**Hand-over note: towed sonar vehicle for a marine survey company**

The customer searches for wrecks and surveys the deep seabed. It builds and repairs its own field equipment and wants one towed sonar vehicle a year, unpowered in the water and drawn behind the ship.

**Work**
- Depth 3,500 m, tow speed 2 to 3 knots.
- Side-scan at 100 kHz to both sides. It must part two objects 2 m apart along the track at 200 m range.
- Sediment profile at 3.5 kHz. Also height over the bottom, heading, temperature and salinity, and an acoustic position mark.
- Carry a load of up to 300 kg, hung by a ring of 20 mm bar, and let it go on command. A lost supply must not drop it, and the crew must be able to make it safe by hand.

**Ship**
- Tow cable: 4,500 m of 17.2 mm double-armoured coaxial, which twists as its pull changes. It brings 300 V DC; the vehicle may draw 200 W.
- Deck bay, with everything stowed: 3.8 m long, 1.2 m wide, 1.6 m high.
- At most 700 kg in air without the load.
- Proof pull at the tow attachment: 30 kN.
- It is set down on a moving steel deck: reckon twice its weight. It also swings against the ship: 1 kN at its widest line or its nose.

**Upkeep**
- Seawater, then weeks on a hot deck.
- Any port workshop must be able to mend the outside. The crew changes failed electronics on board with hand tools.

**Money:** €250,000 for the complete vehicle with instruments, without winch and cable.

**Maker:** a general engineering firm with machining, sheet and tube work, welding, moulding, casting, coating and electronics assembly, in house or at regular suppliers.

**Design reasoning**

**1. What the brief asks of the structure**

- At 3,500 m the sea presses with 35 MPa. Every hollow is either built for that, filled with oil or open to the sea.
- I rate the vehicle at 650 kg. With the load it weighs (650 + 300) × 9.81 = 9.3 kN, so the 30 kN proof pull is 3.2 times the working weight.
- One vehicle a year pays for no tooling. Parts come from stock sections, laser-cut sheet and bar.

**2. An open cage of steel channel**

A faired hull would need moulds, and pipe would need a coped joint at every node and a welded seat under every mount. Channel gives flat faces. An aluminium cage would be lighter, but a towed body needs weight to sink, and this one carries ballast even in steel. Any port can weld S235.

The cage is 3,000 mm long, 700 wide and 820 high. Its four long rails are 100 × 50 × 5 channel. At proof load each side carries 15 kN over the 2,730 mm between lifting eyes. If the posts only tie the two rails together, each rail bends with 15 × 2.73 / 8 / 2 = 2.6 kN m. On 28.7 cm³ that is 89 MPa. The bridle's inward pull, 11.3 kN at 153 mm above the top rail's middle, can add 1.7 kN m and 12 MPa there: 161 MPa in all, against 235 MPa yield.

Box skids, 40 × 60 × 3, take the deck, each on six legs under the lower rail. With four legs the longest clear span would be 1,050 mm. Twice the vehicle's weight, 12.75 kN, at one point there would bend the skid with 12.75 × 1.05 / 4 = 3.35 kN m. On its 8.5 cm³ that is 394 MPa, against 235 MPa yield. With six legs no clear span is over 490 mm.

Pipe guards stand 483 mm from the centreline.

**3. Towing from above without a mast**

The tow point must stand over the centre of mass, about 1,480 mm from the nose. A fixed mast to the same point would be 1,832 mm high, over the 1.6 m limit. Four wire legs do the same and lie down on deck. Raised, they meet 1,471 mm from the nose.

At proof load the flattest leg pulls 30 / 4 / 0.54 = 13.9 kN. The swivel eyes are rated 3 t, so they hold even if only two legs carry (27.8 kN).

The swivel and cable termination are 665 mm long. Laid straight aft they would hit the fin, whose root starts at 1,900 mm. Three links of 20 mm chain let them fold sideways onto an HDPE pad.

**4. Letting the cable turn**

- **Bearing:** a plain thrust washer would hold 0.1 × 9,300 N × 0.018 m = 17 N m of twist in the cable. A 51205 ball thrust bearing needs about 0.2 N m, plus seal friction. Its static rating of about 50 kN covers the proof load.
- **Spindle:** the neck is its smallest section in the pull's path, 20 mm outside and 9 mm inside. 30,000 / 250 mm² = 120 MPa, against about 205 MPa yield for 316 stainless.
- **Supply:** a three-way slip ring in oil passes the core and the earth. A spring-loaded compensator keeps the oil 0.7 bar over the sea.

**5. Keeping the sonar's view clear**

Inside the cage a rail or a post would stand in front of the arrays, so they hang outside the lower rails. Each is 1,590 mm long. At a wavelength of 15 mm the beam is 0.886 × 15 / 1,590 = 0.0084 rad, or 1.7 m at 200 m.

The radiating head stands 66 mm out and looks 10° down, under the guard bar. A ray clears that bar up to about 18° above level. Below, the foot of the array's carrier ends 19 mm behind the face; a lip in front would cut part of the steepest downward rays. The fore guard hoop still crosses 33.7 / 1,590 = 2% of the length.

A 6 mm aluminium fin of 0.68 m², about 1.2 m behind the tow point, steadies the heading. It can be unbolted.

**6. Three equal pressure housings**

One housing for all the electronics would need a bore of √3 × 156 = 270 mm and 381 mm outside, with three times the end force. One leak would then flood everything. I use three tubes, 220 mm outside and 540 long, with caps of one pattern.

At the seals the bore is 160. The hoop stress is 2 × 35 × 110² / (110² − 80²) = 149 MPa, against at least 240 MPa yield for 6061-T6. The same tubes in stainless would add about 54 kg each, and the vehicle would pass 700 kg.

Each chassis hangs on its connector cap and comes out with it. Two of the six cap screws, moved to jacking holes, push the cap out. HDPE saddles and rubber liners keep the aluminium off the steel cage.

**7. A release that holds without power**

An electromagnet would drop the load when the supply fails. Here a bronze hook rests on a half-round shaft, so the load passes through the shaft's axis.

- **Force on the shaft:** 3,000 N × 45 / 94 = 1.4 kN.
- **Torque needed:** with friction of 0.2 at the hook and again in the bushes, 1,440 × 0.01 × 0.4 = 5.8 N m.
- **Torque available:** the oil-filled worm gearmotor is rated 12 N m. It locks itself and turns the half turn in 3 s.
- **On deck:** an 8 mm pin through cheeks and hook makes it safe.

The bridle, chain and swivel have no motors; the cable's pull moves them.

**8. Bought parts, supply and leads**

- **Bought:** arrays, profiler, altimeter, CTD, transponder, gyrocompass, actuator, slip ring, modem, converter, connectors and rigging.
- **Supply:** cable, slip ring, pigtail, oil-filled junction box, then a 200 W converter to 24 V. The 300 V connectors have a shell of their own, and their live halves have shrouded sockets.
- **Oil:** the box's 1.7 litres shrink by about 65 ml at depth and grow by 35 ml on a hot deck. A 200 ml compensator takes both.
- **Data:** 0.7 Mbit/s of echoes go through a 2.3 Mbit/s modem. One kind of control board serves all three housings.
- **Pigtail:** it hangs in a slack bight, so that the chain can pull straight, then follows the port aft leg to the fin.

**9. Making**

- Cage: sawn and drilled sections, bent pipe and laser-cut plate, welded, then painted.
- Tubes and caps: turned, milled, drilled and painted outside.
- Swivel and tow fittings: 316, turned and milled, with bronze bushes.
- Hook: bronze plate, laser-cut, seat milled.
- Fin, array carriers and chassis: 5052 sheet, laser-cut, and folded where needed.
- Saddles and pad: milled HDPE.

**10. Assembly and service**

1. Weld the lower ladder, posts and top ladder; add panels and guards; paint.
2. Bolt in pad, release, profiler and ballast.
3. Close the housings. Strap in the two sonar ones, fit the altimeter, then clamp in the third.
4. Fit the other instruments, arrays, fin and junction box.
5. Build and fill the swivel, pot the cable, rig the legs; lay the leads.

A failed board means unplugging a housing, taking it out and drawing one cap. The CTD has to come off first for the power housing, and the transponder for the starboard sonar housing.

**11. Check against the brief**

- **Deck bay:** met. 3.37 m long with the tag lines hung at the nose, 1.00 m wide, 1.38 m high (limits 3.8, 1.2 and 1.6 m).
- **Mass, 700 kg:** to be weighed. The pieces add up to an estimated 626 kg, which leaves 24 kg of my 650 kg rating for leads, oil and paint.
- **Depth, 3,500 m:** to be tested. The tube wall has margin, but the notches at the cap plugs' roots and grooves may peak near 440 MPa and yield locally on the first dive. Their fatigue life must be worked out before release; if it is short, their 5 and 0.8 mm radii must grow. Bought parts must be ordered for this depth.
- **Tow speed, 2 to 3 knots:** not shown. Cable drag may hold the vehicle above 3,500 m; the depth on 4,500 m of cable must be worked out and, if it falls short, a depressor added.
- **Proof pull, 30 kN:** to be tested. The pins and spindle reach 120 to 130 MPa; the potted cable end needs a real pull.
- **Setting down:** to be tested. If one skid takes twice the weight at one point between its legs, it bends with 12.75 × 0.49 / 4 = 1.56 kN m, which is 184 MPa, against 235 MPa yield. Right under a middle leg, the lower rail takes 12.75 × 1.09 / 4 = 3.5 kN m between its posts, or 121 MPa.
- **Knock of 1 kN:** met by calculation on the widest line, with 153 MPa in the guard rail's longest span, and at the nose, with 43 MPa in the sill. The thinner guard bar lies 3 mm further in and spans 1,720 mm; a knock on that alone gives 426 MPa and bends it for good, so it must become 33.7 × 4 pipe (173 MPa).
- **2 m at 200 m:** calculated 1.7 m; to be tested at sea.
- **Profile and other measurements:** an instrument is fitted for each; to be tested at sea.
- **Release of 300 kg:** torque is twice the need; to be tested in cold water. The 28 mm throat takes the 20 mm ring. Holding without power: met, by the self-locking worm. Hand-set safety: met; the pin would take 2.7 kN in double shear, 55 MPa even if half hollow, against 118 MPa at yield.
- **300 V, 200 W:** the loads and the converter's losses must be added up, as 200 W out draws over 200 W in; then to be tested with everything running.
- **Cable twist:** the swivel turns endlessly; seal friction is to be tested.
- **Seawater and hot deck:** paint, zinc anodes and compensators; to be tested in service.
- **Repair:** met. The cage is weldable steel, and the caps open with hand tools.
- **€250,000:** not costed; quotes are needed first. Stock steel sections, no tooling, one housing size and one control board serve it.

One more weak spot remains. The bridle's legs have fixed lengths, so drag tips the nose down, by an estimated 14° at 3 knots; the gyrocompass reports it. This stays open: the customer must say whether the records bear it; if not, shorter fore and longer aft legs must bring the tow point forward.

design.py (build123d, millimetres) builds the pieces and their assembly, and ends with product, the parts list, where each made piece names the folder of its shop programs. Its other words: bodies: what moves as one, the first standing still; joins: how the copies of a body hold; joints: a tree, each at 0 in the pose drawn; after: joints that move first; holds_by: the pair that keeps a setting, or hand, or load; stops: copies that meet at the end of a range; cables: drawn only; order: each copy with the way it comes from, and how far; show: about six seconds of the product at work; comes_out: pulls right out; slack: loose by nature, but captive; carries: the load of its use; yearly: how many are made in a year; spec: the ratings, loads, sizes and flows of such a product; turn: leaves its place by turning; drives: what moves each axis; tools: tool points with their payload. Part 1 of 4:

FILE: design.py
"""Deep-sea towed sonar vehicle: welded cage, three pressure housings, side-scan arrays, wire bridle with electric swivel, load release."""
from collections import namedtuple
from math import asin, atan2, cos, degrees, isclose, radians, sin, sqrt, tan

from build123d import *


X, Y, Z = Vector(1, 0, 0), Vector(0, 1, 0), Vector(0, 0, 1)  # to port, aft, up
SIDES = (1, -1)  # port, starboard
UP = (Align.CENTER, Align.CENTER, Align.MIN)
Section = namedtuple("Section", "kind w h wall corner", defaults=(0,))
Bore = namedtuple("Bore", "at along d depth tap tap_depth", defaults=(0, 0))
Bar = namedtuple("Bar", "section length start end bores", defaults=((0, 0), (0, 0), ()))  # start, end: mitre and bevel
Fold = namedtuple("Fold", "t flats bends")  # bends: angle and inside radius after each flat
Pin = namedtuple("Pin", "d grip head_d head_h thread pitch pilot tail flats", defaults=(0,))
Seat = namedtuple("Seat", "d span rod centre w t h leg springs")  # a saddle with its U-bolt, and the disc springs under each nut as fitted
Socket = namedtuple("Socket", "d sleeve")  # a connector's threaded nose, and its plug's locking sleeve
CLEAR = {3: 3.4, 4: 4.5, 5: 5.5, 6: 6.6, 8: 9, 10: 11, 12: 13}
CORE = {4: 3.3, 5: 4.2, 6: 5, 8: 6.8, 12: 10.2, 22: 20.5, 30: 26.5, 64: 62}
LEAD_IN, RUN_PLAY, PRESS, CLOSING = 1, 0.06, 0.06, 0.05  # a bush's bore closes as it is pressed in
EDGE_BREAK = 0.4  # cut edges that a hand meets are ground off before the coat

# Cage
LENGTH, HALF, TOP = 3000, 350, 820
RAIL = Section("channel", 100, 50, 5)
POST = Section("channel", 75, 40, 4)
STRINGER = Section("channel", 60, 30, 3)
ANGLE = Section("angle", 40, 40, 4)
SKID = Section("box", 40, 60, 3, 6)
FLOOR, EAVE = 220, TOP - RAIL.w  # the posts' feet and heads
KEEL = FLOOR - RAIL.w
INSIDE, DECK, SOLE = HALF - RAIL.wall, TOP - RAIL.wall, FLOOR - RAIL.wall
FRAMES = (250, 1195, 2320, LENGTH - POST.h)
TOP_PITCH = (FRAMES[2] - FRAMES[1]) / 3
RAKE, SKID_Y = 40, 273
RAKE_RUN = RAIL.w / 2 / tan(radians(RAKE))
LEG_YS = (400, 807.5, 1215, 1777.5, 2340, 2900)  # all but the first
NOSE_HOLE_X, NOSE_HOLE_Y, NOSE_HOLE_D, FLOOD_D = 260, 230, 20, 8
WEIGHT, WEIGHT_L, WEIGHT_BOLT_X = Section("rect", 60, 50, 0), 500, 180
CORNER_W, CORNER_L = 100, 220
ANODE, ANODE_YS, ANODE_SEAT = (70, 60, 25), (450, 2630), 12
SERRATED = (10.5, 18, 0.9)  # each anode sits on a masked pad, and this washer bites through the paint under its nut
PAD_XS, PAD_YS, PAD_T = (-150, 295), (FRAMES[1] + TOP_PITCH, FRAMES[2] - TOP_PITCH + POST.h), 10  # the stowed tow head lies on it, clear of the frame's bays
PAD_NOTCH, PAD_SCREW_XS, COUNTERSINK = (92, 1885, 10), (-130, 270), 18  # the notch's width, front and corner clear the fin
PANEL = Fold(3, (LENGTH - FRAMES[2] - 7, 43), ((90, 4),))
LIP_Z = 300

# Guards
PIPE, THIN_PIPE = Section("tube", 33.7, 33.7, 2.6), Section("tube", 26.9, 26.9, 2.3)
GUARD_X, GUARD_Z, GUARD_END, GUARD_FLARE, GUARD_R, STUB_L = 483, 335, 2850, 40, 68, 60
HOOP_YS, HOOP_Z, HOOP_R, GUARD_BAR_Z = (790, 2510), 40, 85, 245
COPE = 9  # a coped pipe ends this far short of the axis of the pipe that it meets
HOOP_DRAIN_AT, SKID_DRAIN_AT = 16, 30  # each hoop drains under its foot, and each skid at its closed front end

# Fin
FIN_T, FIN_TOP, FIN_PLAY = 6, 1375, 0.8  # a shim, picked after welding and painting, fills the play between the angles
FIN = ((1900, DECK), (3290, DECK), (3250, FIN_TOP), (2220, FIN_TOP))
FIN_ROOT, FIN_BOLT_PITCH, FIN_BOLT_H = FRAMES[2] - TOP_PITCH, 240, 23
FIN_BOLT_YS = [(FIN_ROOT + LENGTH) / 2 + k * FIN_BOLT_PITCH for k in range(-2, 3)]
FIN_EYE_YS, FIN_EYE_Z = (2380, 2740), 1358

# Leads
PIGTAIL_D, LEAD_D, WIRE_LEAD_D, TAG_T = 14, 10, 3, 0.8
CLIP_DROP, CLIP_RISE, CLIP_FOOT = 20, 10, 2
EDGE_REACH, EDGE_RISE = 12, 10
EDGE_RUNS = ((1, EAVE, range(1300, 2501, 200)), (-1, KEEL, range(2550, 2851, 150)))  # the long leads are clipped inside two rails
TROUGH_X, (TROUGH_Z, BILGE_Z) = HALF - RAIL.h + EDGE_REACH, (z + RAIL.wall / 2 + EDGE_RISE for _, z, _ in EDGE_RUNS)

# Side-scan arrays
ARRAY_Y, ARRAY_L, ARRAY_TOP, ARRAY_H, ARRAY_TILT = 1475, 1590, 260, 160, 10
ARRAY_T, FACE_OUT = 30, 66  # bolts and keepers hold a flat flange; the ceramics lie in a head that stands out from it
FACE_TOP, FACE_H = GUARD_BAR_Z - 30, 70  # the head's radiating face looks out under the guard bar and past the carrier's foot
ARRAY_BOLT_YS, ARRAY_SOCKET_Z = (-660, -330, 330, 660), 240
ARRAY_HOLE = 12  # ISO 273 coarse for M10: the potted inserts stray by up to 1.4 over their span
CARRIER = Fold(4, (216, 30), ((90, 5),))  # its foot ends behind the radiating face
CARRIER_L, CARRIER_TOP, CARRIER_PORT_D = 1630, 315, 30
CLIP = Fold(3, (38, ARRAY_T - 11, 30), ((90, 4), (-90, 4)))
CLIP_YS, CLIP_W, CLIP_TOP, CLIP_BOLT_Z = (-390, 180, 750), 30, 305, 290

# Pressure housings, for 35 MPa
TUBE_D, TUBE_L = 220, 540
BAND_D, BAND_W = 216, 11  # two grooves, in which U-bolts for JIS 200A pipe hold the tube lengthwise
TUBE_BORE, SEAL_BORE, SEAL_L, SEAL_LEAD = 156, 160, 44, (1.5, 4)  # H8/f7 plug fit
CAP_T, PLUG_L, PLUG_D = 20, 40, SEAL_BORE - 0.08
PLUG_ROOT_R, GROOVE_R, MOUTH_BEVEL = 5, 0.8, 4  # the sea's load passes the plug's rounded root and grooves; the tube's bevel clears the root
CORD, RING_BORE, GROOVE_D, GROOVE_W, GROOVE_ZS, BACKUP_T = 5.33, 151, 151.4, 8.2, (14, 27), 1.7
CAP_PCD, CAP_SCREWS, DOWEL_D, DOWEL_L, JACK_RECESS = 190, 6, 6, 20, (14, 10)
CAP_ANODE, CAP_ANODE_SEAT, CAP_ANODE_AT = (50, 20), 8, 45  # on a masked pad of each cap
PORT_D, PORT_PITCH, PORT_CORE, PORT_DEPTH, STUD_L = 12.7, 1.27, 11.5, 19, 16  # 1/2-20 UNF connector port
SONAR_PORTS = [(45, -38), (45, 0), (45, 38)]
POWER_PORTS = SONAR_PORTS + [(8, -45), (8, 0), (8, 45)]
SIGNAL, SUPPLY = Socket(16, 22), Socket(20, 26)  # the 300 V line has a shell of its own, which mates with no other
SUPPLY_FLANGE, SUPPLY_PITCH, SUPPLY_PORT = (30, 30, 6), 22, 16  # its connectors are bolted on, so that their wires aren't twisted
SOCKET_L, PLUG_END, ELBOW_H, ELBOW_L = 32, 75, 46, 40
PALE_X, PALE_Y, BAND_PITCH = 160, 590, 240
BEARER_TOP = KEEL + RAIL.wall + POST.h
HOUSING_SEAT = Seat(TUBE_D, BAND_D + 10, 10, 151, 256, 40, 85, 177, (10.2, 20, 4.9))  # the springs give 1.3 mm; tube and saddle shrink 0.6 at depth
CLOCK_RISE = 6  # a dowel stands this high in each saddle, and sets the pale housing and its gyrocompass level in roll
DARK_X, DARK_Z, STAND_YS = 160, 560, (1600, 2020)
LINER_T, LINER_ARC, LINER_SQUEEZE, STRAP_W, STRAP_ARC, EAR_L, EAR_HOLE = 3, 350, 0.1, 50, 160, 33, 19
STRAP_T, STRAP_R, EAR_R, EAR_GAP = 5, TUBE_D / 2 + LINER_T - LINER_SQUEEZE, 6.5, 4  # at depth the springs close this gap by 0.7
EAR_SLEEVE, EAR_WASHER = (10.5, 14, 17), (10.5, 30, 2.5)  # each nut is tight on a sleeve, so the ear bears only its springs' 0.9 kN
EAR_SPRINGS = (14.2, 28, EAR_SLEEVE[2] - EAR_GAP - STRAP_T)
PEG_HEAD, PEG_STEM, PEG_PLAY, PEG_SINK = (16, 8), (12, STRAP_T), 0.2, 6  # shut in between fore cradle and tube, a peg stops each dark housing both ways
STRAP_RISE = ((STRAP_R + STRAP_T + EAR_R) * cos(radians(STRAP_ARC / 2)) - STRAP_T - EAR_R - EAR_GAP / 2) / sin(radians(STRAP_ARC / 2))
STRAP = Fold(STRAP_T, (EAR_L, STRAP_RISE, STRAP_RISE, EAR_L), ((STRAP_ARC / 2, EAR_R), (-STRAP_ARC, STRAP_R), (STRAP_ARC / 2, EAR_R)))
STAND = Fold(4, (27, 172, 27), ((90, 5), (90, 5)))
STAND_H, STAND_WINDOW = 262, (110, 110)  # the window's height and diameter

# Chassis and boards
CHASSIS = Fold(2, (26, 438, 26), ((90, 2), (90, 2)))
CHASSIS_W, CHASSIS_TAB_W, CHASSIS_DROP, CHASSIS_SCREW = 124, 60, 25, (-44, 18)
TRAY = CHASSIS._replace(flats=(10, CHASSIS_W - 8, 10))  # across: two flanges stiffen it
DISC_D, DISC_T, DISC_HOLE = TUBE_BORE - 1, 6, 50
BOARD, BOARD_T, BOARD_PITCH, BOARD_HOLE, BOARD_ZS, STANDOFF_L, STANDOFF_D = 100, 1.6, 90, 3.2, (176, 282, 388), 10, 4.2
MODULE, MODULE_Z, MODULE_PITCH = (61, 117, 22), 86, (50, 106)
GYRO, GYRO_SOCKET = (89, 74), (12, 16, 12)  # it finds north by the earth's turning, so the steel cage doesn't disturb it
TERMINALS = {  # where each board's keyed headers stand
    "power": {"J1": (-28, -42), "J2": (-4, -42), "J3": (20, -42), "J4": (-24, 42), "J5": (16, 42)},
    "control": {"J1": (-27, 42), "J2": (-7, 42), "J3": (8, 42), "J10": (26, 42), "J7": (41, 22), "J11": (36, 11),
                "J4": (-30, -42), "J5": (-15, -42), "J6": (0, -42), "J8": (15, -42), "J9": (31, -42)},
    "sonar": {"J1": (-24, -42), "J2": (24, -42), "J3": (-20, 42)},
    "attitude": {"J1": (-42, -28, GYRO_SOCKET[2] - BOARD_T)},
}
LEAK_Z, MODEM_Z, WIRE_SIDE = 310, BOARD_ZS[2], CHASSIS_W / 2 + 5

# Instruments
INSTRUMENT_SEAT = Seat(100, 108, 8, 65, 132, 30, 40, 89, (8.2, 16, 4))
CLAMP_BAR = (140, 40, 6)
LEDGE_W, LEDGE_BORE = 110, 80  # the upright instruments stand on their rims
ALTIMETER_L, ALTIMETER_TOP, ALTIMETER_CLAMPS = 260, 550, (360, 490)
CTD_L, CTD_GUARD, CTD_END, CTD_Z, CTD_CLAMPS = 520, 130, 970, 560, (540, 880)
TRANSPONDER_L, TRANSPONDER_X, TRANSPONDER_FOOT = 660, -130, 190
PROFILER_Y, PROFILER_D, PROFILER_SPAN, PROFILER_BOLTS, PROFILER_FLANGE = 1830, 178, (-95, 135), (120, 260), 12
BALLAST, BALLAST_BOLT_PITCH, BALLAST_PLATES = (200, 320, 10), 140, 4

# Junction box, full of oil: its 1.7 l shrink by 65 ml at depth and grow by 35 ml on a hot deck
BOX, BOX_L, BOX_X, BOX_Z = Section("box", 100, 100, 12, 2), 300, 100, 880
BOX_END = Fold(5, (102, 40), ((90, 8),))
BOX_SCREW_PITCH, BOX_FOOT_PITCH = 88, 50
GASKET_T, GASKET_GAP, GASKET_HOLE, GASKET_SPACER = 4, 3, 7.7, (5.3, 8)  # 40 Shore; a spacer round each screw limits its squeeze
BOX_FOOT = (TOP_PITCH - BOX_L) / 2 - GASKET_GAP
BOX_PORTS, BOX_FILL, BOX_BLOCK = (185, 255), 60, (30, 40, 16)
BOX_OIL_PORT, BOX_COMPENSATOR = 125, (70, 110)  # it hangs under the box

# Release
RELEASE_Y, HOOK_PIVOT, HOOK_Z, HOOK_L, HOOK_HUB = 1450, -45, 185, 108, 22
HOOK_LIFT, HOOK_OPEN, HOOK_LEAD = 2, 90, (2, 3.5)  # lifted, the hook clears the turning latch; open, it leaves the whole throat free
BRIDGE_T, BRIDGE_ZS, CHEEK_T, CHEEK_YS, CHEEK_ZS = 12, (270, 330), 10, (-105, 110), (120, 325)
THROAT_W, THROAT_Z, CHEEK_BOLTS = 28, 232, ((-40, 300), (80, 300))
RELEASE_BUSH = (20, 24, CHEEK_T)
CHEEK_X = BRIDGE_T / 2 + CHEEK_T
HOOK_PIN = Pin(RELEASE_BUSH[0] - RUN_PLAY, 2 * CHEEK_X, 30, 6, 12, 1.75, 2, 22, 24)
LATCH_D, LATCH_CLEAR, LATCH_COLLAR, LATCH_STUB = RELEASE_BUSH[0] - RUN_PLAY, 2, (26, 32.2, 36), (12, 52, 4.5)
LATCH_AT = (HOOK_PIVOT + HOOK_L + LATCH_CLEAR, HOOK_Z - 8)
LATCH_TAIL, LATCH_NOTCH = -4, (7.5, 22.5)  # the notch leaves room for thick plate
STOP_D, STOP_W, STOP_END_D, STOP_L, HEEL_W = 14, BRIDGE_T - 0.6, 10, 30, 20
STOP_AT = Vector(HOOK_PIVOT, HOOK_Z) + Vector(40, -HOOK_HUB - STOP_D / 2).rotate(Axis.Z, -HOOK_OPEN)
HEEL_AT = (STOP_AT - Vector(HOOK_PIVOT, HOOK_Z)).rotate(Axis.Z, -degrees(asin((HEEL_W + STOP_D) / 2 / (STOP_AT - Vector(HOOK_PIVOT, HOOK_Z)).length)) - HOOK_LIFT)
SAFETY_D, SAFETY_HOLE, SAFETY_L, SAFETY_OUT = 8, 8.2, 42, 35  # a pin through cheeks and heel backs up the latch until it is drawn for the launch
SETTING_R = 33  # to set the hook, the pin goes into a second row of holes, which line up with the hook on its lift stop
SETTING_AT = HEEL_AT.normalized() * SETTING_R
SENSOR_AT, SENSOR_D, SENSOR_L = (27, HOOK_Z + 8), 12, 45  # M12 x 1; it sees the hook only when that is shut
ACTUATOR_D, ACTUATOR_L, ACTUATOR_FLANGE, ACTUATOR_PITCH, ACTUATOR_SOCKET = 64, 160, 8, 56, 125

# Bridle
EYE_X, EYE_YS, BOSS_D, BOSS_H = 275, (130, 2860), 70, 48
BOSS_SHANK, BOSS_TAP = 48, 52  # the shank reaches down to a second plate, which takes the leg's moment
EYE_THREAD, EYE_SHANK, EYE_RISE, EYE_BORE, EYE_BAR = 30, 45, 55, 60, 24  # swivel eye M30, with the shank and ring of DIN 580
EYE_COLLAR, EYE_FOOT_D, EYE_HEAD = (65, 9), 60, (42, 19, 26)  # the collar is drawn tight on the boss, and the ring turns above it
EYE_Z = TOP + BOSS_H + EYE_RISE
SHACKLE_PIN_D, SHACKLE_BAR, SHACKLE_JAW, SHACKLE_EAR, BOW_Y, BOW_R = 19, 16, 27, 18, 48, 30
SHACKLE_SHIFT = (EYE_BORE - SHACKLE_PIN_D) / 2 - 0.05
WIRE_D, WIRE_EYE_R, THIMBLE_D, THIMBLE_T, FERRULE, FERRULE_AT = 14, 32, 90, 24, (32, 60), 130
BRIDLE_L, BRIDLE_LIFT = 1620, 36  # lifted, the tow pin stands over the centre of mass
AFT_DROOPS, AFT_YAWS, THIMBLE_DIP = (-0.5, 4), (-1, 5), 9  # how the slack aft legs lie
BIGHTS = ((195, 158), (150, 220))  # each one's straight behind its thimble, and the wire in its turn
TURN_PAST = 30  # the pigtail turns this far outside the port leg's bight
PIN_D, TOGGLE_BUSH = 30, (36, 42, 20)
TOGGLE, TOGGLE_L, SLOT_W, TOGGLE_SLOT = 60, 90, 22, 56
CHAIN_BAR, CHAIN_PITCH, CHAIN_W, CHAIN_SWING, CHAIN_TWIST = 20, 100, 36, 90, 20  # three links, which pull straight however they were stowed
LINK_FOLD, CHAIN_KINK, FORK_FOLD, LINK_SWING, FORK_SWING = 40, 35, 76, 94, 115
AFT_THIMBLE_X = (TOGGLE + THIMBLE_T + 1) / 2
FORE_THIMBLE_X = AFT_THIMBLE_X + THIMBLE_T + 0.5
LINK_PIN = Pin(PIN_D - RUN_PLAY, TOGGLE + 0.3, 44, (THIMBLE_D - TOGGLE) // 2, 24, 3, 3, 41)  # the nut is tight on the shoulder; stowed, the head rests on the pad
TOW_PIN = LINK_PIN._replace(d=TOGGLE_BUSH[0] - RUN_PLAY, grip=FORE_THIMBLE_X - THIMBLE_T / 2, pilot=THIMBLE_T + 2.5, tail=THIMBLE_T + 40)  # each half of a trunnion
WASHER_T, NUT_H, COTTER_D, COTTER_AT = 4, 21.5, 5, 28.6

# Swivel and termination, measured from the fork pin toward the cable
SWIVEL_D = 90
FORK_TIP, FORK_BEVEL, FORK_SLOT, FORK_PORT, FORK_FLAT, FORK_RECESS_D = -45, 8, 109, 145, 41, 50
FORK_FLAT_W, FORK_CLIP_Z, FORK_COMPENSATOR, OIL_WAY = 32, 50, (32, 28), (5, 2)  # the oil way passes under the slip ring's flange
BARREL_Z, BARREL_END, COUPLING_Z, SOCKET_Z, TAPER_ZS, SOCKET_END = 165, 310, 314, 370, (545, 590), 620
SPIGOT_D, SPIGOT_LAND, SPIGOT_L, SPIGOT_THREAD, SPIGOT_PITCH = 66, 25, 47, 64, 2  # M64 x 2
SPIGOT_GROOVE, SPIGOT_MOUTH, LOCK_AT, LOCK_L = (60.4, 15, 4.8), (68, 11), 7, 10  # the wide mouth takes the O-ring past the set screw's hole
SLIP_BORE, SLIP_FLOOR, SLIP_PCD, ROTOR_D = 24, 136, 36, 10
ROTOR_HEX, ROTOR_ZS = 13, (10, 42, 47)  # its nose and hexagon enter the spindle before the fork's thread bites
RADIAL_D, THRUST_D, SPINDLE_D, RADIAL_ZS, THRUST_ZS = 52, 47, 25, (232, 247), (257, 272)  # 6205 and 51205
RADIAL_SEAT, THRUST_SEAT, RING_SEAT = RADIAL_D + 0.02, THRUST_D + 0.5, SPINDLE_D + 0.01  # H7, loose, k5
LAND_D, LAND_Z, LAND_END = 24.5, 265, 324  # the thrust ring slides over the seals' ground land without touching it
SPINDLE_M, SPINDLE_PITCH, LAND_LEAD_D = 22, 1.5, 22.5  # M22 x 1.5 passes clear through both seals, and a cone leads them on to the land
PASSAGE_D, SPINDLE_SEAT = LAND_D + 0.3, LAND_D + 0.1
COLLAR_D, SPINDLE_THREAD, PILOT_D, PILOT_Z, SPINDLE_END = 42, 327, 20, 354, 366  # the pilot's end butts on the coupling's floor, and so preloads the thread
CORE_BORE, CORE_WAY, CORE_STEP, CORE_HEX_L, CORE_LEAD = 14, 9, 280, 24, 2  # a 14 mm key tightens the spindle to 50 N m
OIL_HOLE, SPANNER_D = (3, 269), 8  # a pin spanner turns each round piece
DOG_SCREW, DOG, DOG_Z, DOG_GROOVE = (8, 16), (5.5, 4), 360, (16, 6)  # the dog enters a ring groove in the pilot wherever the thread stops, so the spindle can't back out
BLEED_M, SEAL_SCREW_L, SEAL_SEAT_DS, SEAL_SEAT_DEPTH = 6, 10, (13, 16), 9  # the bleed hole and the dog's hole each have a sealing screw that does nothing else
ROD_GROOVES, ROD_GROOVE_W = ((30.7, 279), (30.3, 318)), 4.8  # the turning seal is squeezed 12%, the still one 18%
SWIVEL_BUSH = (31, 292, 56, 3.8)
BULKHEAD_Z, BULKHEAD_BORES = 386, (CORE[SPINDLE_M], 42)  # oil on the spindle's side, the sea on the cable's
CONE_D, CONE_ZS, CONE_MOUTH, CABLE_BORE, CABLE_D = 50, (510, 570), 40, 20, 17.2
NOSE_D, NECK_D, BOOT_END, CABLE_END = 50, 36, 720, 770
ROPE_D, HANK_REACH, HANK_BEARING = 16, 188, 42
HANK_LOOPS = (((88, 690), (36, 660)), ((70, 715), (20, 680)), ((100, 700), (52, 670)), ((62, 720), (28, 690)))  # half width and drop of each turn


# Shared features
def frame(origin, x, z):
    return Plane(origin, x_dir=x, z_dir=z).location


def lying(origin, along, opens):
    """The place of a length of stock whose open side looks toward opens."""
    return frame(origin, opens.cross(along), along)


def ring_of(d, count, first=0):
    return [(d / 2 * cos(radians(first + 360 * k / count)), d / 2 * sin(radians(first + 360 * k / count))) for k in range(count)]


def grid(a, b):
    return [(i * a / 2, j * b / 2) for i in SIDES for j in SIDES]


def supply_port(place, depth):
    """The bore and the four threads for a 300 V connector; place looks out of the face."""
    inward = (place * Pos(-Z)).position - place.position
    return [Bore(place.position, inward, SUPPLY_PORT, depth), *(Bore((place * Pos(u, v)).position, inward, CORE[4], 9.5, 4, 7.5) for u, v in grid(SUPPLY_PITCH, SUPPLY_PITCH))]


def drill(bores):
    for b in bores:
        with Locations(Plane(b.at, z_dir=b.along)):
            Cylinder(b.d / 2, b.depth, align=UP, mode=Mode.SUBTRACT)
            if b.tap:
                Cylinder(b.tap / 2, b.tap_depth, align=UP, mode=Mode.SUBTRACT)


def barrel(d, z0, z1, mode=Mode.ADD):
    with Locations((0, 0, z0)):
        Cylinder(d / 2, z1 - z0, align=UP, mode=mode)


def half_section(points):
    """A turned outline from (diameter, z) pairs."""
    return Face(Wire.make_polygon([(d / 2, 0, z) for d, z in points]))


def circles(part, d):
    """The round edges of one diameter, from the lowest up."""
    return part.edges().filter_by(GeomType.CIRCLE).filter_by(lambda edge: isclose(2 * edge.radius, d)).sort_by(Axis.Z)


def hexagon(flats, z):
    return Face(Wire.make_polygon([(x, y, z) for x, y in ring_of(flats / cos(radians(30)), 6)]))


def round_on(path, d, wall=0):
    """The section of a rod or pipe at the start of its path."""
    plane = Plane(path @ 0, z_dir=path % 0)
    return Face(Wire.make_circle(d / 2, plane), [Wire.make_circle(d / 2 - wall, plane)] if wall else [])


def sawn(bar):
    """A length of stock along z with its two cuts and its holes."""
    kind, w, h, wall, corner = bar.section
    with BuildPart() as part:
        with BuildSketch(Plane.XY.offset(-w)):
            if kind == "channel":
                Rectangle(w, h, align=(Align.CENTER, Align.MIN))
                with Locations((0, wall)):
                    Rectangle(w - 2 * wall, h, align=(Align.CENTER, Align.MIN), mode=Mode.SUBTRACT)
            elif kind == "angle":
                Polygon((0, 0), (w, 0), (w, wall), (wall, wall), (wall, h), (0, h), align=None)
            elif kind == "tube":
                Circle(w / 2)
                Circle(w / 2 - wall, mode=Mode.SUBTRACT)
            elif kind == "box":
                RectangleRounded(w, h, corner)
                RectangleRounded(w - 2 * wall, h - 2 * wall, max(corner - wall, 0.5), mode=Mode.SUBTRACT)
            else:
                Rectangle(w, h)
        extrude(amount=bar.length + 2 * w)
        for z, (mitre, bevel), keep in ((0, bar.start, Keep.TOP), (bar.length, bar.end, Keep.BOTTOM)):
            split(bisect_by=Plane((0, 0, z), z_dir=(-tan(radians(mitre)), -tan(radians(bevel)), 1)), keep=keep)
        drill(bar.bores)
    return part.part


def fold_line(fold, rise):
    """One face of a folded sheet, in the XZ plane: it starts along x, rise above the underside."""
    point, way, edges = Z * rise, X, []
    for flat, bend in zip(fold.flats, (*fold.bends, None)):
        edges.append(Edge.make_line(point, point := point + way * flat))
        if bend:
            angle, r = bend
            centre = point + way.cross(Y) * (r + fold.t - rise if angle > 0 else -r - rise)
            arc = [centre + (point - centre).rotate(Axis.Y, -angle * k / 2) for k in range(3)]
            edges.append(Edge.make_three_point_arc(*arc))
            point, way = arc[2], way.rotate(Axis.Y, -angle)
    return edges


def folded(fold):
    under, over = fold_line(fold, 0), fold_line(fold, fold.t)
    return Face(Wire([*under, Edge.make_line(under[-1] @ 1, over[-1] @ 1), *over, Edge.make_line(over[0] @ 0, under[0] @ 0)]))


def cut_edges(sheet, t):
    """Where the two sides of a sheet meet its cut outline."""
    edges = [e for f in sheet.faces() if f.area > t * f.outer_wire().length / 2 for e in f.outer_wire().edges()]
    return [e for e in edges if edges.count(e) == 1]


def sleeve(bore, outside, length):
    with BuildPart() as part:
        barrel(outside, 0, length)
        barrel(bore, 0, length, Mode.SUBTRACT)
    return part.part


# Sizes that follow from the folds
STRAP_CENTRE = fold_line(STRAP, 0)[3].arc_center
STAND_DEPTH, _, STAND_W = folded(STAND).bounding_box().size
CHASSIS_H, _, CHASSIS_L = folded(CHASSIS).bounding_box().size

# Cut list
TOP_RAIL = Bar(RAIL, LENGTH, start=(0, 45), bores=[Bore((0, 0, NOSE_HOLE_Y), Y, NOSE_HOLE_D, 14), *(Bore((0, 0, y), Y, CLEAR[10], 12) for y in ANODE_YS)])
LOWER_RAILS = [Bar(RAIL, LENGTH - RAKE_RUN, start=(s * (90 - RAKE), 0),
                   bores=[Bore((0, 0, ARRAY_Y + y - RAKE_RUN), Y, ARRAY_HOLE, 12) for y in ARRAY_BOLT_YS]) for s in SIDES]
NOSE_BEAM = Bar(RAIL, 2 * HALF, (0, 45), (0, -45), [Bore((0, 0, HALF + s * NOSE_HOLE_X), Y, NOSE_HOLE_D, 14) for s in SIDES])
STEM = Bar(RAIL, EAVE - FLOOR - POST.w)
SILL = Bar(POST, 2 * (HALF - POST.w), bores=[Bore((POST.w / 2, POST.h / 2, HALF - POST.w + s * WEIGHT_BOLT_X), -X, CLEAR[10], 12) for s in SIDES])
SIDE_SILL = Bar(ANGLE, FRAMES[0] - POST.wall)
SIDE_POST = Bar(POST, EAVE - FLOOR)
CENTRE_POST = Bar(POST, DECK - POST.w - SOLE)
CROSS_MEMBER = Bar(POST, 2 * INSIDE)
BOX_MEMBER = CROSS_MEMBER._replace(bores=[Bore((-POST.w / 2, POST.h / 2, INSIDE + BOX_X + s * BOX_FOOT_PITCH / 2), X, CLEAR[8], 10) for s in SIDES])
PAD_MEMBER = CROSS_MEMBER._replace(bores=[Bore((-POST.w / 2, POST.h / 2, INSIDE + x), X, CLEAR[8], 10) for x in PAD_SCREW_XS])
BEARER_XS = [PALE_X + s * HOUSING_SEAT.span / 2 for s in SIDES] + [s * BALLAST_BOLT_PITCH / 2 - PALE_X for s in SIDES]
HOUSING_BEARER = CROSS_MEMBER._replace(bores=[Bore((0, 0, INSIDE + x), Y, CLEAR[10], 10) for x in BEARER_XS])
PROFILER_BEARER = CROSS_MEMBER._replace(bores=[Bore((0, 0, INSIDE + s * PROFILER_BOLTS[0] / 2), Y, CLEAR[10], 10) for s in SIDES])
LONG_STRINGER = Bar(STRINGER, FRAMES[1] - FRAMES[0] - POST.wall)
SHORT_STRINGER = Bar(STRINGER, TOP_PITCH - POST.wall)
FIN_ANGLE = Bar(ANGLE, LENGTH - FIN_ROOT, bores=[Bore((0, FIN_BOLT_H, y - FIN_ROOT), X, CLEAR[10], 10) for y in FIN_BOLT_YS])
SKID_BAR = Bar(SKID, LENGTH - SKID_Y, start=(0, RAKE / 2), bores=[Bore((0, -SKID.h / 2, SKID_DRAIN_AT), Y, FLOOD_D, 8)])
SKID_RAKE = Bar(SKID, (KEEL - SKID.h / 2) / sin(radians(RAKE)), (0, RAKE / 2), (0, RAKE - 90), [Bore((0, -SKID.h / 2, 140), Y, FLOOD_D, 8)])
SKID_LEG = Bar(POST, KEEL - SKID.h)
GUARD_STUB = Bar(PIPE, STUB_L, start=(90 - GUARD_FLARE, 0))
GUARD_STRUT = Bar(THIN_PIPE, GUARD_X - HALF - COPE, bores=[Bore((-20, 0, GUARD_X - HALF), X, PIPE.w, 55), Bore((0, -THIN_PIPE.w / 2, 60), Y, FLOOD_D, 10)])
HOOP_SPAN = HOOP_YS[1] - HOOP_YS[0]
GUARD_BAR = Bar(THIN_PIPE, HOOP_SPAN - 2 * COPE, bores=[*(Bore((-20, 0, z - COPE), X, PIPE.w, 55) for z in (0, HOOP_SPAN)),
                                                        *(Bore((-THIN_PIPE.w / 2, 0, z - COPE), X, FLOOD_D, 10) for z in (80, HOOP_SPAN - 80))])
HOOP_BORES = [Bore((GUARD_X - HALF, GUARD_Z - HOOP_Z, -20), Z, PIPE.w, 55), Bore((HOOP_DRAIN_AT, -PIPE.w / 2, 0), Y, FLOOD_D, 10)]
NOSE_WEIGHT = Bar(WEIGHT, WEIGHT_L, bores=[Bore((WEIGHT.w / 2, (POST.h - WEIGHT.h) / 2, WEIGHT_L / 2 + s * WEIGHT_BOLT_X), -X, CLEAR[10], 66) for s in SIDES])
BOX_BODY = Bar(BOX, BOX_L, bores=[*(Bore((x, y, z), way, CORE[5], 16, 5, 12) for z, way in ((0, Z), (BOX_L, -Z)) for x, y in grid(BOX_SCREW_PITCH, BOX_SCREW_PITCH)),
                                  *(b for z in BOX_PORTS for b in supply_port(frame((0, BOX.h / 2, z), X, Y), 22)),
                                  *(Bore((0, s * BOX.h / 2, z), Y * -s, PORT_CORE, 22, PORT_D, PORT_DEPTH) for s, z in zip(SIDES, (BOX_FILL, BOX_OIL_PORT))),
                                  *(Bore((0, BOX.wall - BOX.h / 2, z), -Y, CORE[4], 9.5, 4, 7.5) for z in (BOX_FILL, BOX_PORTS[0]))])
TUBE_SCREWS = [Bore((x, y, z), way, CORE[8], 26, 8, 20) for z, way in ((0, Z), (TUBE_L, -Z)) for x, y in ring_of(CAP_PCD, CAP_SCREWS, 30)]
TUBE_DOWEL = Bore((CAP_PCD / 2, 0, 0), Z, DOWEL_D, 12)
FLARE = Vector(sin(radians(GUARD_FLARE)), cos(radians(GUARD_FLARE)))
GUARD_ROOT = Vector(HALF, FRAMES[0] + POST.h / 2)
GUARD_LINE = [GUARD_ROOT + FLARE * STUB_L, GUARD_ROOT + FLARE * ((GUARD_X - HALF) / FLARE.X), Vector(GUARD_X, GUARD_END), Vector(HALF + PANEL.t, GUARD_END)]
HOOP_LINE = [Vector(0, 0), Vector(GUARD_X - HALF, 0), Vector(GUARD_X - HALF, GUARD_Z - HOOP_Z - COPE)]
GUARD_FLOODS, HOOP_FLOODS = (300, 2400), (260,)  # along the pipe


# The cage
def dressed(bar, *ends):
    """A sawn length whose ends at these z have their edges broken."""
    with BuildPart() as part:
        add(sawn(bar))
        cuts = part.faces().filter_by(GeomType.PLANE).filter_by(lambda f: abs(f.normal_at().Z) > 0.1)
        chamfer([e for z in ends for e in cuts.sort_by_distance(Z * z)[0].edges()], EDGE_BREAK)
    return part.part


def make_top_rail():
    return dressed(TOP_RAIL, 0, TOP_RAIL.length)


def make_lower_rail_port():
    return dressed(LOWER_RAILS[0], 0, LOWER_RAILS[0].length)


def make_lower_rail_starboard():
    return mirror(make_lower_rail_port(), Plane.YZ)


def make_nose_beam():
    return dressed(NOSE_BEAM, 0, NOSE_BEAM.length)


def make_stem():
    return sawn(STEM)


def make_sill():
    return sawn(SILL)


def make_side_sill():
    return sawn(SIDE_SILL)


def make_post():
    return sawn(SIDE_POST)


def make_centre_post():
    return sawn(CENTRE_POST)


def make_cross_member():
    return sawn(CROSS_MEMBER)


def make_box_member():
    return sawn(BOX_MEMBER)


def make_pad_member():
    return sawn(PAD_MEMBER)


def make_housing_bearer():
    return sawn(HOUSING_BEARER)


def make_profiler_bearer():
    return sawn(PROFILER_BEARER)


def make_long_stringer():
    return sawn(LONG_STRINGER)


def make_short_stringer():
    return sawn(SHORT_STRINGER)


def make_fin_angle():
    return sawn(FIN_ANGLE)


def make_skid():
    return dressed(SKID_BAR, SKID_BAR.length)


def make_skid_rake():
    return sawn(SKID_RAKE)


def make_skid_leg():
    return sawn(SKID_LEG)


def make_guard_stub():
    return sawn(GUARD_STUB)


def make_guard_strut():
    return sawn(GUARD_STRUT)


def make_guard_bar():
    return sawn(GUARD_BAR)


def make_nose_weight():
    return sawn(NOSE_WEIGHT)


def bent_pipe(corners, radius, floods, bores=()):
    with BuildPart() as pipe:
        with BuildLine() as line:
            FilletPolyline(*corners, radius=radius)
        path = line.wire()
        sweep(round_on(path, PIPE.w, PIPE.wall), path)
        drill([Bore(path @ (s / path.length) - Z * PIPE.w, Z, FLOOD_D, 2 * PIPE.w) for s in floods])
        drill(bores)
    return pipe.part


def make_guard_rail():
    return bent_pipe([p - GUARD_LINE[0] for p in GUARD_LINE], GUARD_R, GUARD_FLOODS)


def make_guard_hoop():
    return bent_pipe(HOOP_LINE, HOOP_R, HOOP_FLOODS, HOOP_BORES)


def boss_notch(x, y, side):
    with BuildSketch(mode=Mode.PRIVATE) as notch:
        SlotCenterPoint((x + side * BOSS_SHANK, y), (x, y), BOSS_SHANK + 0.4)
    return notch.sketch


def make_deck_plate():
    with BuildPart() as plate:
        with BuildSketch():
            Rectangle(2 * (HALF - RAIL.h), FRAMES[0] + POST.h - RAIL.h, align=(Align.CENTER, Align.MIN))
        extrude(amount=RAIL.wall)
        chamfer(plate.edges().group_by(Axis.Z)[-1].sort_by(Axis.Y)[-1], EDGE_BREAK)  # the other edges lie in welds
        for s in SIDES:
            extrude(boss_notch(s * EYE_X, EYE_YS[0] - RAIL.h, s), RAIL.wall, mode=Mode.SUBTRACT)
    return plate.part


def make_corner_plate():
    with BuildPart() as plate:
        with BuildSketch():
            Rectangle(CORNER_W, CORNER_L, align=Align.MAX)
        extrude(amount=RAIL.wall)
        extrude(boss_notch(EYE_X + RAIL.h - HALF, EYE_YS[1] - LENGTH, 1), RAIL.wall, mode=Mode.SUBTRACT)
    return plate.part


def make_eye_boss():
    with BuildPart() as boss:
        barrel(BOSS_D, 0, BOSS_H)
        chamfer(boss.edges().filter_by(GeomType.CIRCLE).sort_by(Axis.Z)[-1], LEAD_IN)
        barrel(BOSS_SHANK, -RAIL.w - RAIL.wall, 0)
        barrel(CORE[EYE_THREAD], -RAIL.w - RAIL.wall, BOSS_H, Mode.SUBTRACT)
        barrel(EYE_THREAD, BOSS_H - BOSS_TAP, BOSS_H, Mode.SUBTRACT)
    return boss.part


def panel_cuts():
    """The anode's hole, the notch for the guard strut, and what is cut off below the lip."""
    with BuildSketch() as cuts:
        with Locations((ANODE_YS[1] - FRAMES[2], TOP - RAIL.w / 2 - SKID.h)):
            Circle(CLEAR[10] / 2)
        with Locations((0, GUARD_Z - SKID.h)):
            SlotCenterToCenter(POST.h, THIN_PIPE.w + 9)
        with Locations((PANEL.flats[0] - PANEL.t, LIP_Z - SKID.h)):
            Rectangle(100, LIP_Z, align=(Align.MIN, Align.MAX))
    return cuts.sketch


def make_tail_panel_port():
    with BuildPart() as panel:
        extrude(folded(PANEL), TOP - SKID.h, dir=Y)
        extrude(panel_cuts(), 100, mode=Mode.SUBTRACT)
        chamfer(cut_edges(panel, PANEL.t), EDGE_BREAK)
    return panel.part


def make_tail_panel_starboard():
    return mirror(make_tail_panel_port(), Plane.XZ)


def fin_outline():
    with BuildSketch() as outline:
        with Locations((-FIN_ROOT, -DECK)):
            Polygon(*FIN, align=None)
            fillet(outline.vertices(), 10)
            with Locations([(y, DECK + FIN_BOLT_H) for y in FIN_BOLT_YS]):
                Circle(CLEAR[10] / 2, mode=Mode.SUBTRACT)
            with Locations([(y, FIN_EYE_Z) for y in FIN_EYE_YS]):
                Circle(CLEAR[8] / 2, mode=Mode.SUBTRACT)
    return outline.sketch


def make_fin():
    with BuildPart() as fin:
        extrude(fin_outline(), FIN_T)
        chamfer(cut_edges(fin, FIN_T), EDGE_BREAK)
    return fin.part


def make_fin_shim():
    with BuildPart() as shim:
        with BuildSketch():
            Rectangle(FIN_ANGLE.length, ANGLE.h, align=Align.MIN)
            with Locations([(y - FIN_ROOT, FIN_BOLT_H) for y in FIN_BOLT_YS]):
                Circle(CLEAR[10] / 2, mode=Mode.SUBTRACT)
        extrude(amount=FIN_PLAY)
    return shim.part


PAD_SCREWS = [Vector(x, y) for x in PAD_SCREW_XS for y in (PAD_YS[0] + POST.h / 2, PAD_YS[1] - POST.h / 2)]


def pad_notch():
    width, front, corner = PAD_NOTCH
    with BuildSketch() as notch:
        with Locations((0, front)):
            RectangleRounded(width, PAD_YS[1] - front + 2 * corner, corner, align=(Align.CENTER, Align.MIN))
    return notch.sketch


def make_chafe_pad():
    with BuildPart() as plate:
        with Locations((PAD_XS[0], PAD_YS[0])):
            Box(PAD_XS[1] - PAD_XS[0], PAD_YS[1] - PAD_YS[0], PAD_T, align=Align.MIN)
        extrude(pad_notch(), PAD_T, mode=Mode.SUBTRACT)
        with Locations([p + Z * PAD_T for p in PAD_SCREWS]):
            CounterSinkHole(CLEAR[8] / 2, COUNTERSINK / 2, counter_sink_angle=90)
    return plate.part


def ballast_outline():
    with BuildSketch() as outline:
        RectangleRounded(*BALLAST[:2], 10)
        with Locations(grid(BALLAST_BOLT_PITCH, BAND_PITCH)):
            Circle(CLEAR[10] / 2, mode=Mode.SUBTRACT)
    return outline.sketch


def make_ballast_plate():
    with BuildPart() as plate:
        extrude(ballast_outline(), BALLAST[2])
        chamfer(cut_edges(plate, BALLAST[2]), EDGE_BREAK)
    return plate.part


# Mounts
def make_stand():
    with BuildPart() as stand:
        extrude(folded(STAND), STAND_H, dir=Y)
        drill([Bore((0, DARK_Z - SOLE, STAND_W / 2), X, 2 * (STRAP_R + STRAP.t), STAND_DEPTH),
               Bore((0, STAND_WINDOW[0], STAND_W / 2), X, STAND_WINDOW[1], STAND_DEPTH)])
    return stand.part


def ear_bores(d):
    return [Bore((x, 0, 0), Z, d, STRAP.t + 6) for x in (EAR_HOLE, 2 * STRAP_CENTRE.X - EAR_HOLE)]


STRAP_BORES = ear_bores(EAR_SLEEVE[1] + 1)
CRADLE_BORES = [*ear_bores(CLEAR[10]), Bore(STRAP_CENTRE + Z * (STRAP_R + STRAP.t), -Z, PEG_STEM[0], STRAP.t + 6)]


def half_clamp(bores):
    with BuildPart() as clamp:
        extrude(folded(STRAP), STRAP_W / 2, both=True)
        chamfer(cut_edges(clamp, STRAP.t), EDGE_BREAK)
        drill(bores)
    return clamp.part


def make_strap():
    return half_clamp(STRAP_BORES)


def make_cradle():
    return half_clamp(CRADLE_BORES)


def make_stop_peg():
    """Of acetal, so that the housing stays insulated from the cage."""
    with BuildPart() as peg:
        barrel(PEG_HEAD[0] - PEG_PLAY, 0, PEG_HEAD[1])
        barrel(PEG_STEM[0] - PEG_PLAY, -PEG_STEM[1], 0)
        rims = peg.edges().filter_by(GeomType.CIRCLE).sort_by(Axis.Z)
        chamfer([rims[0], rims[-1]], 0.5)
    return peg.part


def make_liner():
    with BuildPart() as liner:
        with BuildSketch(Plane.XZ):
            with Locations((TUBE_D / 2, 0)):
                Rectangle(LINER_T, STRAP_W, align=(Align.MIN, Align.CENTER))
        revolve(revolution_arc=LINER_ARC)
    return liner.part


SADDLE_DOWEL = Bore((0, 0, HOUSING_SEAT.centre - TUBE_D / 2 + CLOCK_RISE), -Z, DOWEL_D, DOWEL_L)


def saddle(seat, dowels=()):
    with BuildPart() as block:
        Box(seat.w, seat.t, seat.h, align=UP)
        drill([Bore((0, -seat.t, seat.centre), Y, seat.d, 2 * seat.t)])
        drill([Bore((s * seat.span / 2, 0, 0), Z, CLEAR[seat.rod], seat.h) for s in SIDES])
        drill(dowels)
    return block.part


def u_bolt(seat):
    r = seat.span / 2
    with BuildPart() as bolt:
        with BuildLine(Plane.XZ) as line:
            Line((-r, -seat.leg), (-r, 0))
            ThreePointArc((-r, 0), (0, r), (r, 0))
            Line((r, 0), (r, -seat.leg))
        sweep(round_on(line.wire(), seat.rod), line.wire())
    return bolt.part


def make_housing_saddle():
    return saddle(HOUSING_SEAT, [SADDLE_DOWEL])


def make_housing_u_bolt():
    return u_bolt(HOUSING_SEAT)


def make_instrument_saddle():
    return saddle(INSTRUMENT_SEAT)


def make_instrument_u_bolt():
    return u_bolt(INSTRUMENT_SEAT)


def make_clamp_bar():
    with BuildPart() as bar:
        with BuildSketch():
            RectangleRounded(*CLAMP_BAR[:2], 4)
            with GridLocations(INSTRUMENT_SEAT.span, 0, 2, 1):
                Circle(CLEAR[8] / 2, mode=Mode.SUBTRACT)
        extrude(amount=CLAMP_BAR[2])
    return bar.part


def make_ledge():
    with BuildPart() as ledge:
        with BuildSketch():
            Circle(LEDGE_W / 2)
            Rectangle(POST.w - 2 * POST.wall, CLAMP_BAR[2] + INSTRUMENT_SEAT.centre, align=(Align.CENTER, Align.MIN))
            Circle(LEDGE_BORE / 2, mode=Mode.SUBTRACT)
        extrude(amount=CLAMP_BAR[2])
    return ledge.part


def carrier_holes():
    with BuildSketch() as holes:
        with Locations([(CARRIER_TOP - KEEL - RAIL.w / 2, y) for y in ARRAY_BOLT_YS]):
            Circle(ARRAY_HOLE / 2)
        with Locations([(CARRIER_TOP - CLIP_BOLT_Z, y) for y in CLIP_YS]):
            Circle(CLEAR[8] / 2)
        with Locations((CARRIER_TOP - ARRAY_SOCKET_Z, 0)):
            Circle(CARRIER_PORT_D / 2)
    return holes.sketch


def make_array_carrier_port():
    with BuildPart() as carrier:
        extrude(folded(CARRIER), CARRIER_L / 2, both=True)
        extrude(carrier_holes(), CARRIER.t, mode=Mode.SUBTRACT)
        chamfer(cut_edges(carrier, CARRIER.t), EDGE_BREAK)
    return carrier.part


def make_array_carrier_starboard():
    return mirror(make_array_carrier_port(), Plane.XZ)


def make_array_keeper():
    with BuildPart() as keeper:
        extrude(folded(CLIP), CLIP_W / 2, both=True)
        drill([Bore((CLIP_TOP - CLIP_BOLT_Z, 0, 0), Z, CLEAR[8], CLIP.t)])
    return keeper.part


# Pressure housings
BAND_ZS = [(TUBE_L - s * BAND_PITCH - BAND_W) / 2 for s in SIDES]
CLOCK_HOLES = [Bore((-TUBE_D / 2, 0, z + BAND_W / 2), X, DOWEL_D + 0.2, CLOCK_RISE + 1) for z in BAND_ZS]

PEG_HOLE = Bore((-TUBE_D / 2, 0, (TUBE_L - STAND_YS[1] + STAND_YS[0]) / 2), X, PEG_HEAD[0], PEG_SINK)
SEAL_SEAT = [(TUBE_BORE, SEAL_L + 2), (SEAL_BORE, SEAL_L), (SEAL_BORE, MOUTH_BEVEL + SEAL_LEAD[1]),
             (SEAL_BORE + 2 * SEAL_LEAD[0], MOUTH_BEVEL), (SEAL_BORE + 2 * (SEAL_LEAD[0] + MOUTH_BEVEL), 0)]


def housing_tube(bands, sockets):
    mouth = [*SEAL_SEAT, (TUBE_D - 2 * LEAD_IN, 0), (TUBE_D, LEAD_IN)]
    with BuildPart() as tube:
        revolve(half_section(mouth + [(d, TUBE_L - z) for d, z in reversed(mouth)]))
        for z in bands:
            revolve(half_section([(BAND_D, z), (TUBE_D, z), (TUBE_D, z + BAND_W), (BAND_D, z + BAND_W)]), mode=Mode.SUBTRACT)
        drill([*TUBE_SCREWS, TUBE_DOWEL, *sockets])
    return tube.part


def make_power_housing_tube():
    return housing_tube(BAND_ZS, CLOCK_HOLES)


def make_sonar_housing_tube():
    return housing_tube((), [PEG_HOLE])


JACK_RECESSES = [Bore((x, y, -CAP_T), Z, *JACK_RECESS) for x, y in ring_of(CAP_PCD, 2, 60)]  # sunk into these, two of its screws push the cap out until both O-rings are free


def cap_bores(ports, anode_x):
    return [*(Bore((x, y, -CAP_T), Z, CLEAR[8], CAP_T + 4) for x, y in ring_of(CAP_PCD, CAP_SCREWS, 30)),
            *(Bore(b.at, Z, CORE[8], CAP_T + 6, 8, CAP_T + 3) for b in JACK_RECESSES),
            *(Bore((x, y, -CAP_T), Z, PORT_CORE, CAP_T + PLUG_L + 4, PORT_D, PORT_DEPTH) for x, y in ports),
            Bore((anode_x, 0, -CAP_T), Z, CORE[8], 20, 8, 15)]


CHASSIS_BORES = [Bore((CAP_PCD / 2, 0, 0), -Z, DOWEL_D + 0.2, 10),
                 *(Bore((CHASSIS_SCREW[0], s * CHASSIS_SCREW[1], PLUG_L), -Z, CORE[5], 16, 5, 12) for s in SIDES)]
CAP_EARTH = Bore((26, -20, PLUG_L), -Z, CORE[4], 10, 4, 7.5)
POWER_CAP = [*cap_bores(POWER_PORTS[1:], -CAP_ANODE_AT), *supply_port(frame((*POWER_PORTS[0], -CAP_T), X, -Z), CAP_T + PLUG_L + 6), *CHASSIS_BORES, CAP_EARTH]
SONAR_CAP, BLIND_CAP = cap_bores(SONAR_PORTS, -CAP_ANODE_AT) + CHASSIS_BORES, cap_bores([(0, 0)], CAP_ANODE_AT)


def end_cap(bores):
    """A plug with two O-ring grooves; z = 0 bears on the tube's end."""
    with BuildPart() as cap:
        barrel(TUBE_D, -CAP_T, 0)
        chamfer(cap.edges().filter_by(GeomType.CIRCLE), LEAD_IN)
        barrel(PLUG_D, 0, PLUG_L)
        chamfer(cap.edges().sort_by(Axis.Z)[-1], LEAD_IN)
        fillet(circles(cap, PLUG_D)[0], PLUG_ROOT_R)
        for z in GROOVE_ZS:
            revolve(half_section([(GROOVE_D, z), (TUBE_D, z), (TUBE_D, z + GROOVE_W), (GROOVE_D, z + GROOVE_W)]), mode=Mode.SUBTRACT)
        fillet(circles(cap, GROOVE_D), GROOVE_R)
        drill(JACK_RECESSES + bores)
    return cap.part


def make_power_cap():
    return end_cap(POWER_CAP)


def make_sonar_cap():
    return end_cap(SONAR_CAP)


def make_blind_cap():
    return end_cap(BLIND_CAP)


TRAY_HOLES = [(z + u, v) for z in BOARD_ZS for u, v in grid(BOARD_PITCH, BOARD_PITCH)]
MODULE_BORES = [Bore((CHASSIS_H, v, z + u), -X, CLEAR[3], 2 * CHASSIS.t) for z in (MODULE_Z, MODEM_Z) for u, v in grid(*MODULE_PITCH)]
TAB_HOLE = CHASSIS_H + CHASSIS_DROP + CHASSIS_SCREW[0]
TRAY_START = 6


def make_chassis():
    with BuildPart() as chassis:
        extrude(folded(CHASSIS), CHASSIS_TAB_W / 2, both=True)
        section = folded(TRAY)
        extrude(Pos(CHASSIS_H - section.bounding_box().size.X, CHASSIS_W / 2, TRAY_START) * Rot(90, 0, 0) * section, CHASSIS_L - 2 * TRAY_START, dir=Z)
        drill([Bore((TAB_HOLE, s * CHASSIS_SCREW[1], 0), Z, CLEAR[5], CHASSIS_L) for s in SIDES])
        drill([Bore((CHASSIS_H, y, z), -X, STANDOFF_D, CHASSIS.t) for z, y in TRAY_HOLES] + MODULE_BORES)
    return chassis.part


def make_end_disc():
    with BuildPart() as disc:
        with BuildSketch():
            Circle(DISC_D / 2)
            Circle(DISC_HOLE / 2, mode=Mode.SUBTRACT)
            with Locations([(CHASSIS_SCREW[0], s * CHASSIS_SCREW[1]) for s in SIDES]):
                Circle(CLEAR[5] / 2, mode=Mode.SUBTRACT)
        extrude(amount=DISC_T)
    return disc.part


def bare_board():
    with BuildPart() as board:
        with BuildSketch():
            Rectangle(BOARD, BOARD)
            with GridLocations(BOARD_PITCH, BOARD_PITCH, 2, 2):
                Circle(BOARD_HOLE / 2, mode=Mode.SUBTRACT)
        extrude(amount=BOARD_T)
    return board.part


def make_power_board():
    return bare_board()


def make_control_board():
    return bare_board()


def make_sonar_board():
    return bare_board()


def make_profiler_board():
    return bare_board()


# Junction box
def make_junction_box():
    return sawn(BOX_BODY)


BOX_END_BORES = [Bore((BOX.h / 2 + x, y, 0), Z, CLEAR[5], BOX_END.t + 3) for x, y in grid(BOX_SCREW_PITCH, BOX_SCREW_PITCH)]


def make_box_end():
    with BuildPart() as end:
        extrude(folded(BOX_END), BOX.w / 2, both=True)
        drill(BOX_END_BORES)
        drill([Bore((BOX_END.flats[0], s * BOX_FOOT_PITCH / 2, BOX_FOOT), X, CLEAR[8], 20) for s in SIDES])
    return end.part


def make_box_gasket():
    with BuildPart() as gasket:
        with BuildSketch():
            RectangleRounded(BOX.w, BOX.h, BOX.corner)
            with GridLocations(BOX_SCREW_PITCH, BOX_SCREW_PITCH, 2, 2):
                Circle(GASKET_HOLE / 2, mode=Mode.SUBTRACT)
        extrude(amount=GASKET_T)
    return gasket.part


# Release
def make_release_bridge():
    front, back = FRAMES[1] + POST.wall - RELEASE_Y, STAND_YS[0] + POST.h - RELEASE_Y
    under, over = (z - HOOK_Z for z in BRIDGE_ZS)
    foot = SOLE - HOOK_Z
    with BuildPart() as bridge:
        with BuildSketch() as outline:
            Polygon((front, foot), (front + POST.h, foot), (front + POST.h, under), (back - POST.h, under),
                    (back - POST.h, foot), (back, foot), (back, over), (front, over), align=None)
            fillet(outline.vertices().filter_by_position(Axis.Y, under, over), 20)
            with Locations([(y, z - HOOK_Z) for y, z in CHEEK_BOLTS]):
                Circle(CLEAR[12] / 2, mode=Mode.SUBTRACT)
        extrude(amount=BRIDGE_T)
    return bridge.part


CHEEK_SEATS = [Bore((y, z - HOOK_Z, 0), Z, d, 2 * CHEEK_T) for y, z, d in ((HOOK_PIVOT, HOOK_Z, RELEASE_BUSH[0]), (*LATCH_AT, RELEASE_BUSH[1]), (STOP_AT.X, STOP_AT.Y, STOP_END_D))]
CHEEK_BORES = [*(Bore((LATCH_AT[0] + u, LATCH_AT[1] - HOOK_Z + v, 0), Z, CORE[6], CHEEK_T + 6, 6, CHEEK_T + 3) for u, v in grid(ACTUATOR_PITCH, ACTUATOR_PITCH)),
               *(Bore(at + X * HOOK_PIVOT, Z, SAFETY_HOLE, 2 * CHEEK_T) for at in (HEEL_AT, SETTING_AT.rotate(Axis.Z, HOOK_LIFT))),
               Bore((SENSOR_AT[0], SENSOR_AT[1] - HOOK_Z, 0), Z, SENSOR_D - 1, 2 * CHEEK_T, SENSOR_D, CHEEK_T + 4)]
HOOK_SEAT = Vector(LATCH_AT[0] - HOOK_PIVOT, LATCH_AT[1] - HOOK_Z)


def cheek_outline():
    with BuildSketch() as outline:
        with Locations((CHEEK_YS[0], CHEEK_ZS[0] - HOOK_Z)):
            Rectangle(CHEEK_YS[1] - CHEEK_YS[0], CHEEK_ZS[1] - CHEEK_ZS[0], align=Align.MIN)
        fillet(outline.vertices(), 10)
        SlotCenterPoint((0, CHEEK_ZS[0] - HOOK_Z), (0, THROAT_Z - HOOK_Z), THROAT_W, mode=Mode.SUBTRACT)
        with Locations([(y, z - HOOK_Z) for y, z in CHEEK_BOLTS]):
            Circle(CLEAR[12] / 2, mode=Mode.SUBTRACT)
    return outline.sketch


def make_release_cheek():
    with BuildPart() as cheek:
        extrude(cheek_outline(), CHEEK_T)
        drill(CHEEK_SEATS + CHEEK_BORES)
    return cheek.part


def hook_outline():
    """The heel meets the stop pin when the hook is lifted, the belly when it is open."""
    with BuildSketch() as outline:
        Polygon((0, -HOOK_HUB), (55, -HOOK_HUB), (90, 0), (HOOK_L - HOOK_LEAD[0], 0), (HOOK_L, HOOK_LEAD[1]), (HOOK_L, 10), (70, HOOK_HUB), (0, HOOK_HUB), align=None)
        Circle(HOOK_HUB)
        SlotCenterPoint(HEEL_AT / 2, HEEL_AT, HEEL_W)
        with Locations((-HOOK_PIVOT, HOOK_HUB + 10)):  # the load's ring lies in this hollow
            Circle(THROAT_W / 2, mode=Mode.SUBTRACT)
    return outline.sketch


def make_release_hook():
    """Of bronze, so that it runs on its pin and slides on the latch without galling."""
    with BuildPart() as hook:
        extrude(hook_outline(), CHEEK_T)
        drill([Bore((0, 0, 0), Z, RELEASE_BUSH[0], CHEEK_T), *(Bore(at, Z, SAFETY_HOLE, CHEEK_T) for at in (HEEL_AT, SETTING_AT)), Bore(HOOK_SEAT, Z, LATCH_D, CHEEK_T)])
    return hook.part


def make_latch():
    """A shaft cut to half between the cheeks; its flatted stub goes into the actuator, which shuts its collar in."""
    (collar_d, collar_z, collar_end), (stub_d, stub_end, flat) = LATCH_COLLAR, LATCH_STUB
    with BuildPart() as latch:
        barrel(LATCH_D, LATCH_TAIL, collar_z)
        barrel(collar_d, collar_z, collar_end)
        barrel(stub_d - RUN_PLAY, collar_end, stub_end)
        rims = latch.edges().filter_by(GeomType.CIRCLE).sort_by(Axis.Z)
        chamfer([rims[0], rims[-1]], LEAD_IN)
        with Locations((LATCH_D / 2, 0, LATCH_NOTCH[0])):
            Box(LATCH_D, collar_d, LATCH_NOTCH[1] - LATCH_NOTCH[0], align=UP, mode=Mode.SUBTRACT)
        with Locations((flat + stub_d / 2, 0, collar_end + 1)):
            Box(stub_d, stub_d, stub_end, align=UP, mode=Mode.SUBTRACT)
    return latch.part


def pin_end(pin):
    """Shoulder, pilot, relief and thread, as (diameter, z) toward the tip."""
    root, relief, end = pin.thread - 1.3 * pin.pitch, pin.grip + pin.pilot, pin.grip + pin.tail
    return [(pin.d, pin.grip - 0.5), (pin.d - 1, pin.grip), (pin.thread, pin.grip), (pin.thread, relief), (root, relief), (root, relief + 1.5 * pin.pitch),
            (pin.thread, relief + 1.5 * pin.pitch), (pin.thread, end - 0.65 * pin.pitch), (root, end)]


def pin_head(pin):
    return [(pin.head_d - 2, -pin.head_h), (pin.head_d, 1 - pin.head_h), (pin.head_d, 0), (pin.d, 0)]


def cotter_hole(z):
    return Bore((0, -LINK_PIN.thread / 2, z), Y, COTTER_D, LINK_PIN.thread + 4)


LINK_COTTERS = [cotter_hole(LINK_PIN.grip + COTTER_AT)]
TOW_COTTERS = [cotter_hole(s * (TOW_PIN.grip + THIMBLE_T + COTTER_AT)) for s in SIDES]


def headed_pin(pin, cotters=()):
    with BuildPart() as part:
        revolve(half_section([(0, -pin.head_h), *pin_head(pin), *pin_end(pin), (0, pin.grip + pin.tail)]))
        drill(cotters)
        if pin.flats:  # a spanner holds it while its nut is turned
            with GridLocations(pin.flats + pin.head_d, 0, 2, 1):
                Box(pin.head_d, pin.head_d, 2 * pin.head_h, align=(Align.CENTER, Align.CENTER, Align.MAX), mode=Mode.SUBTRACT)
    return part.part
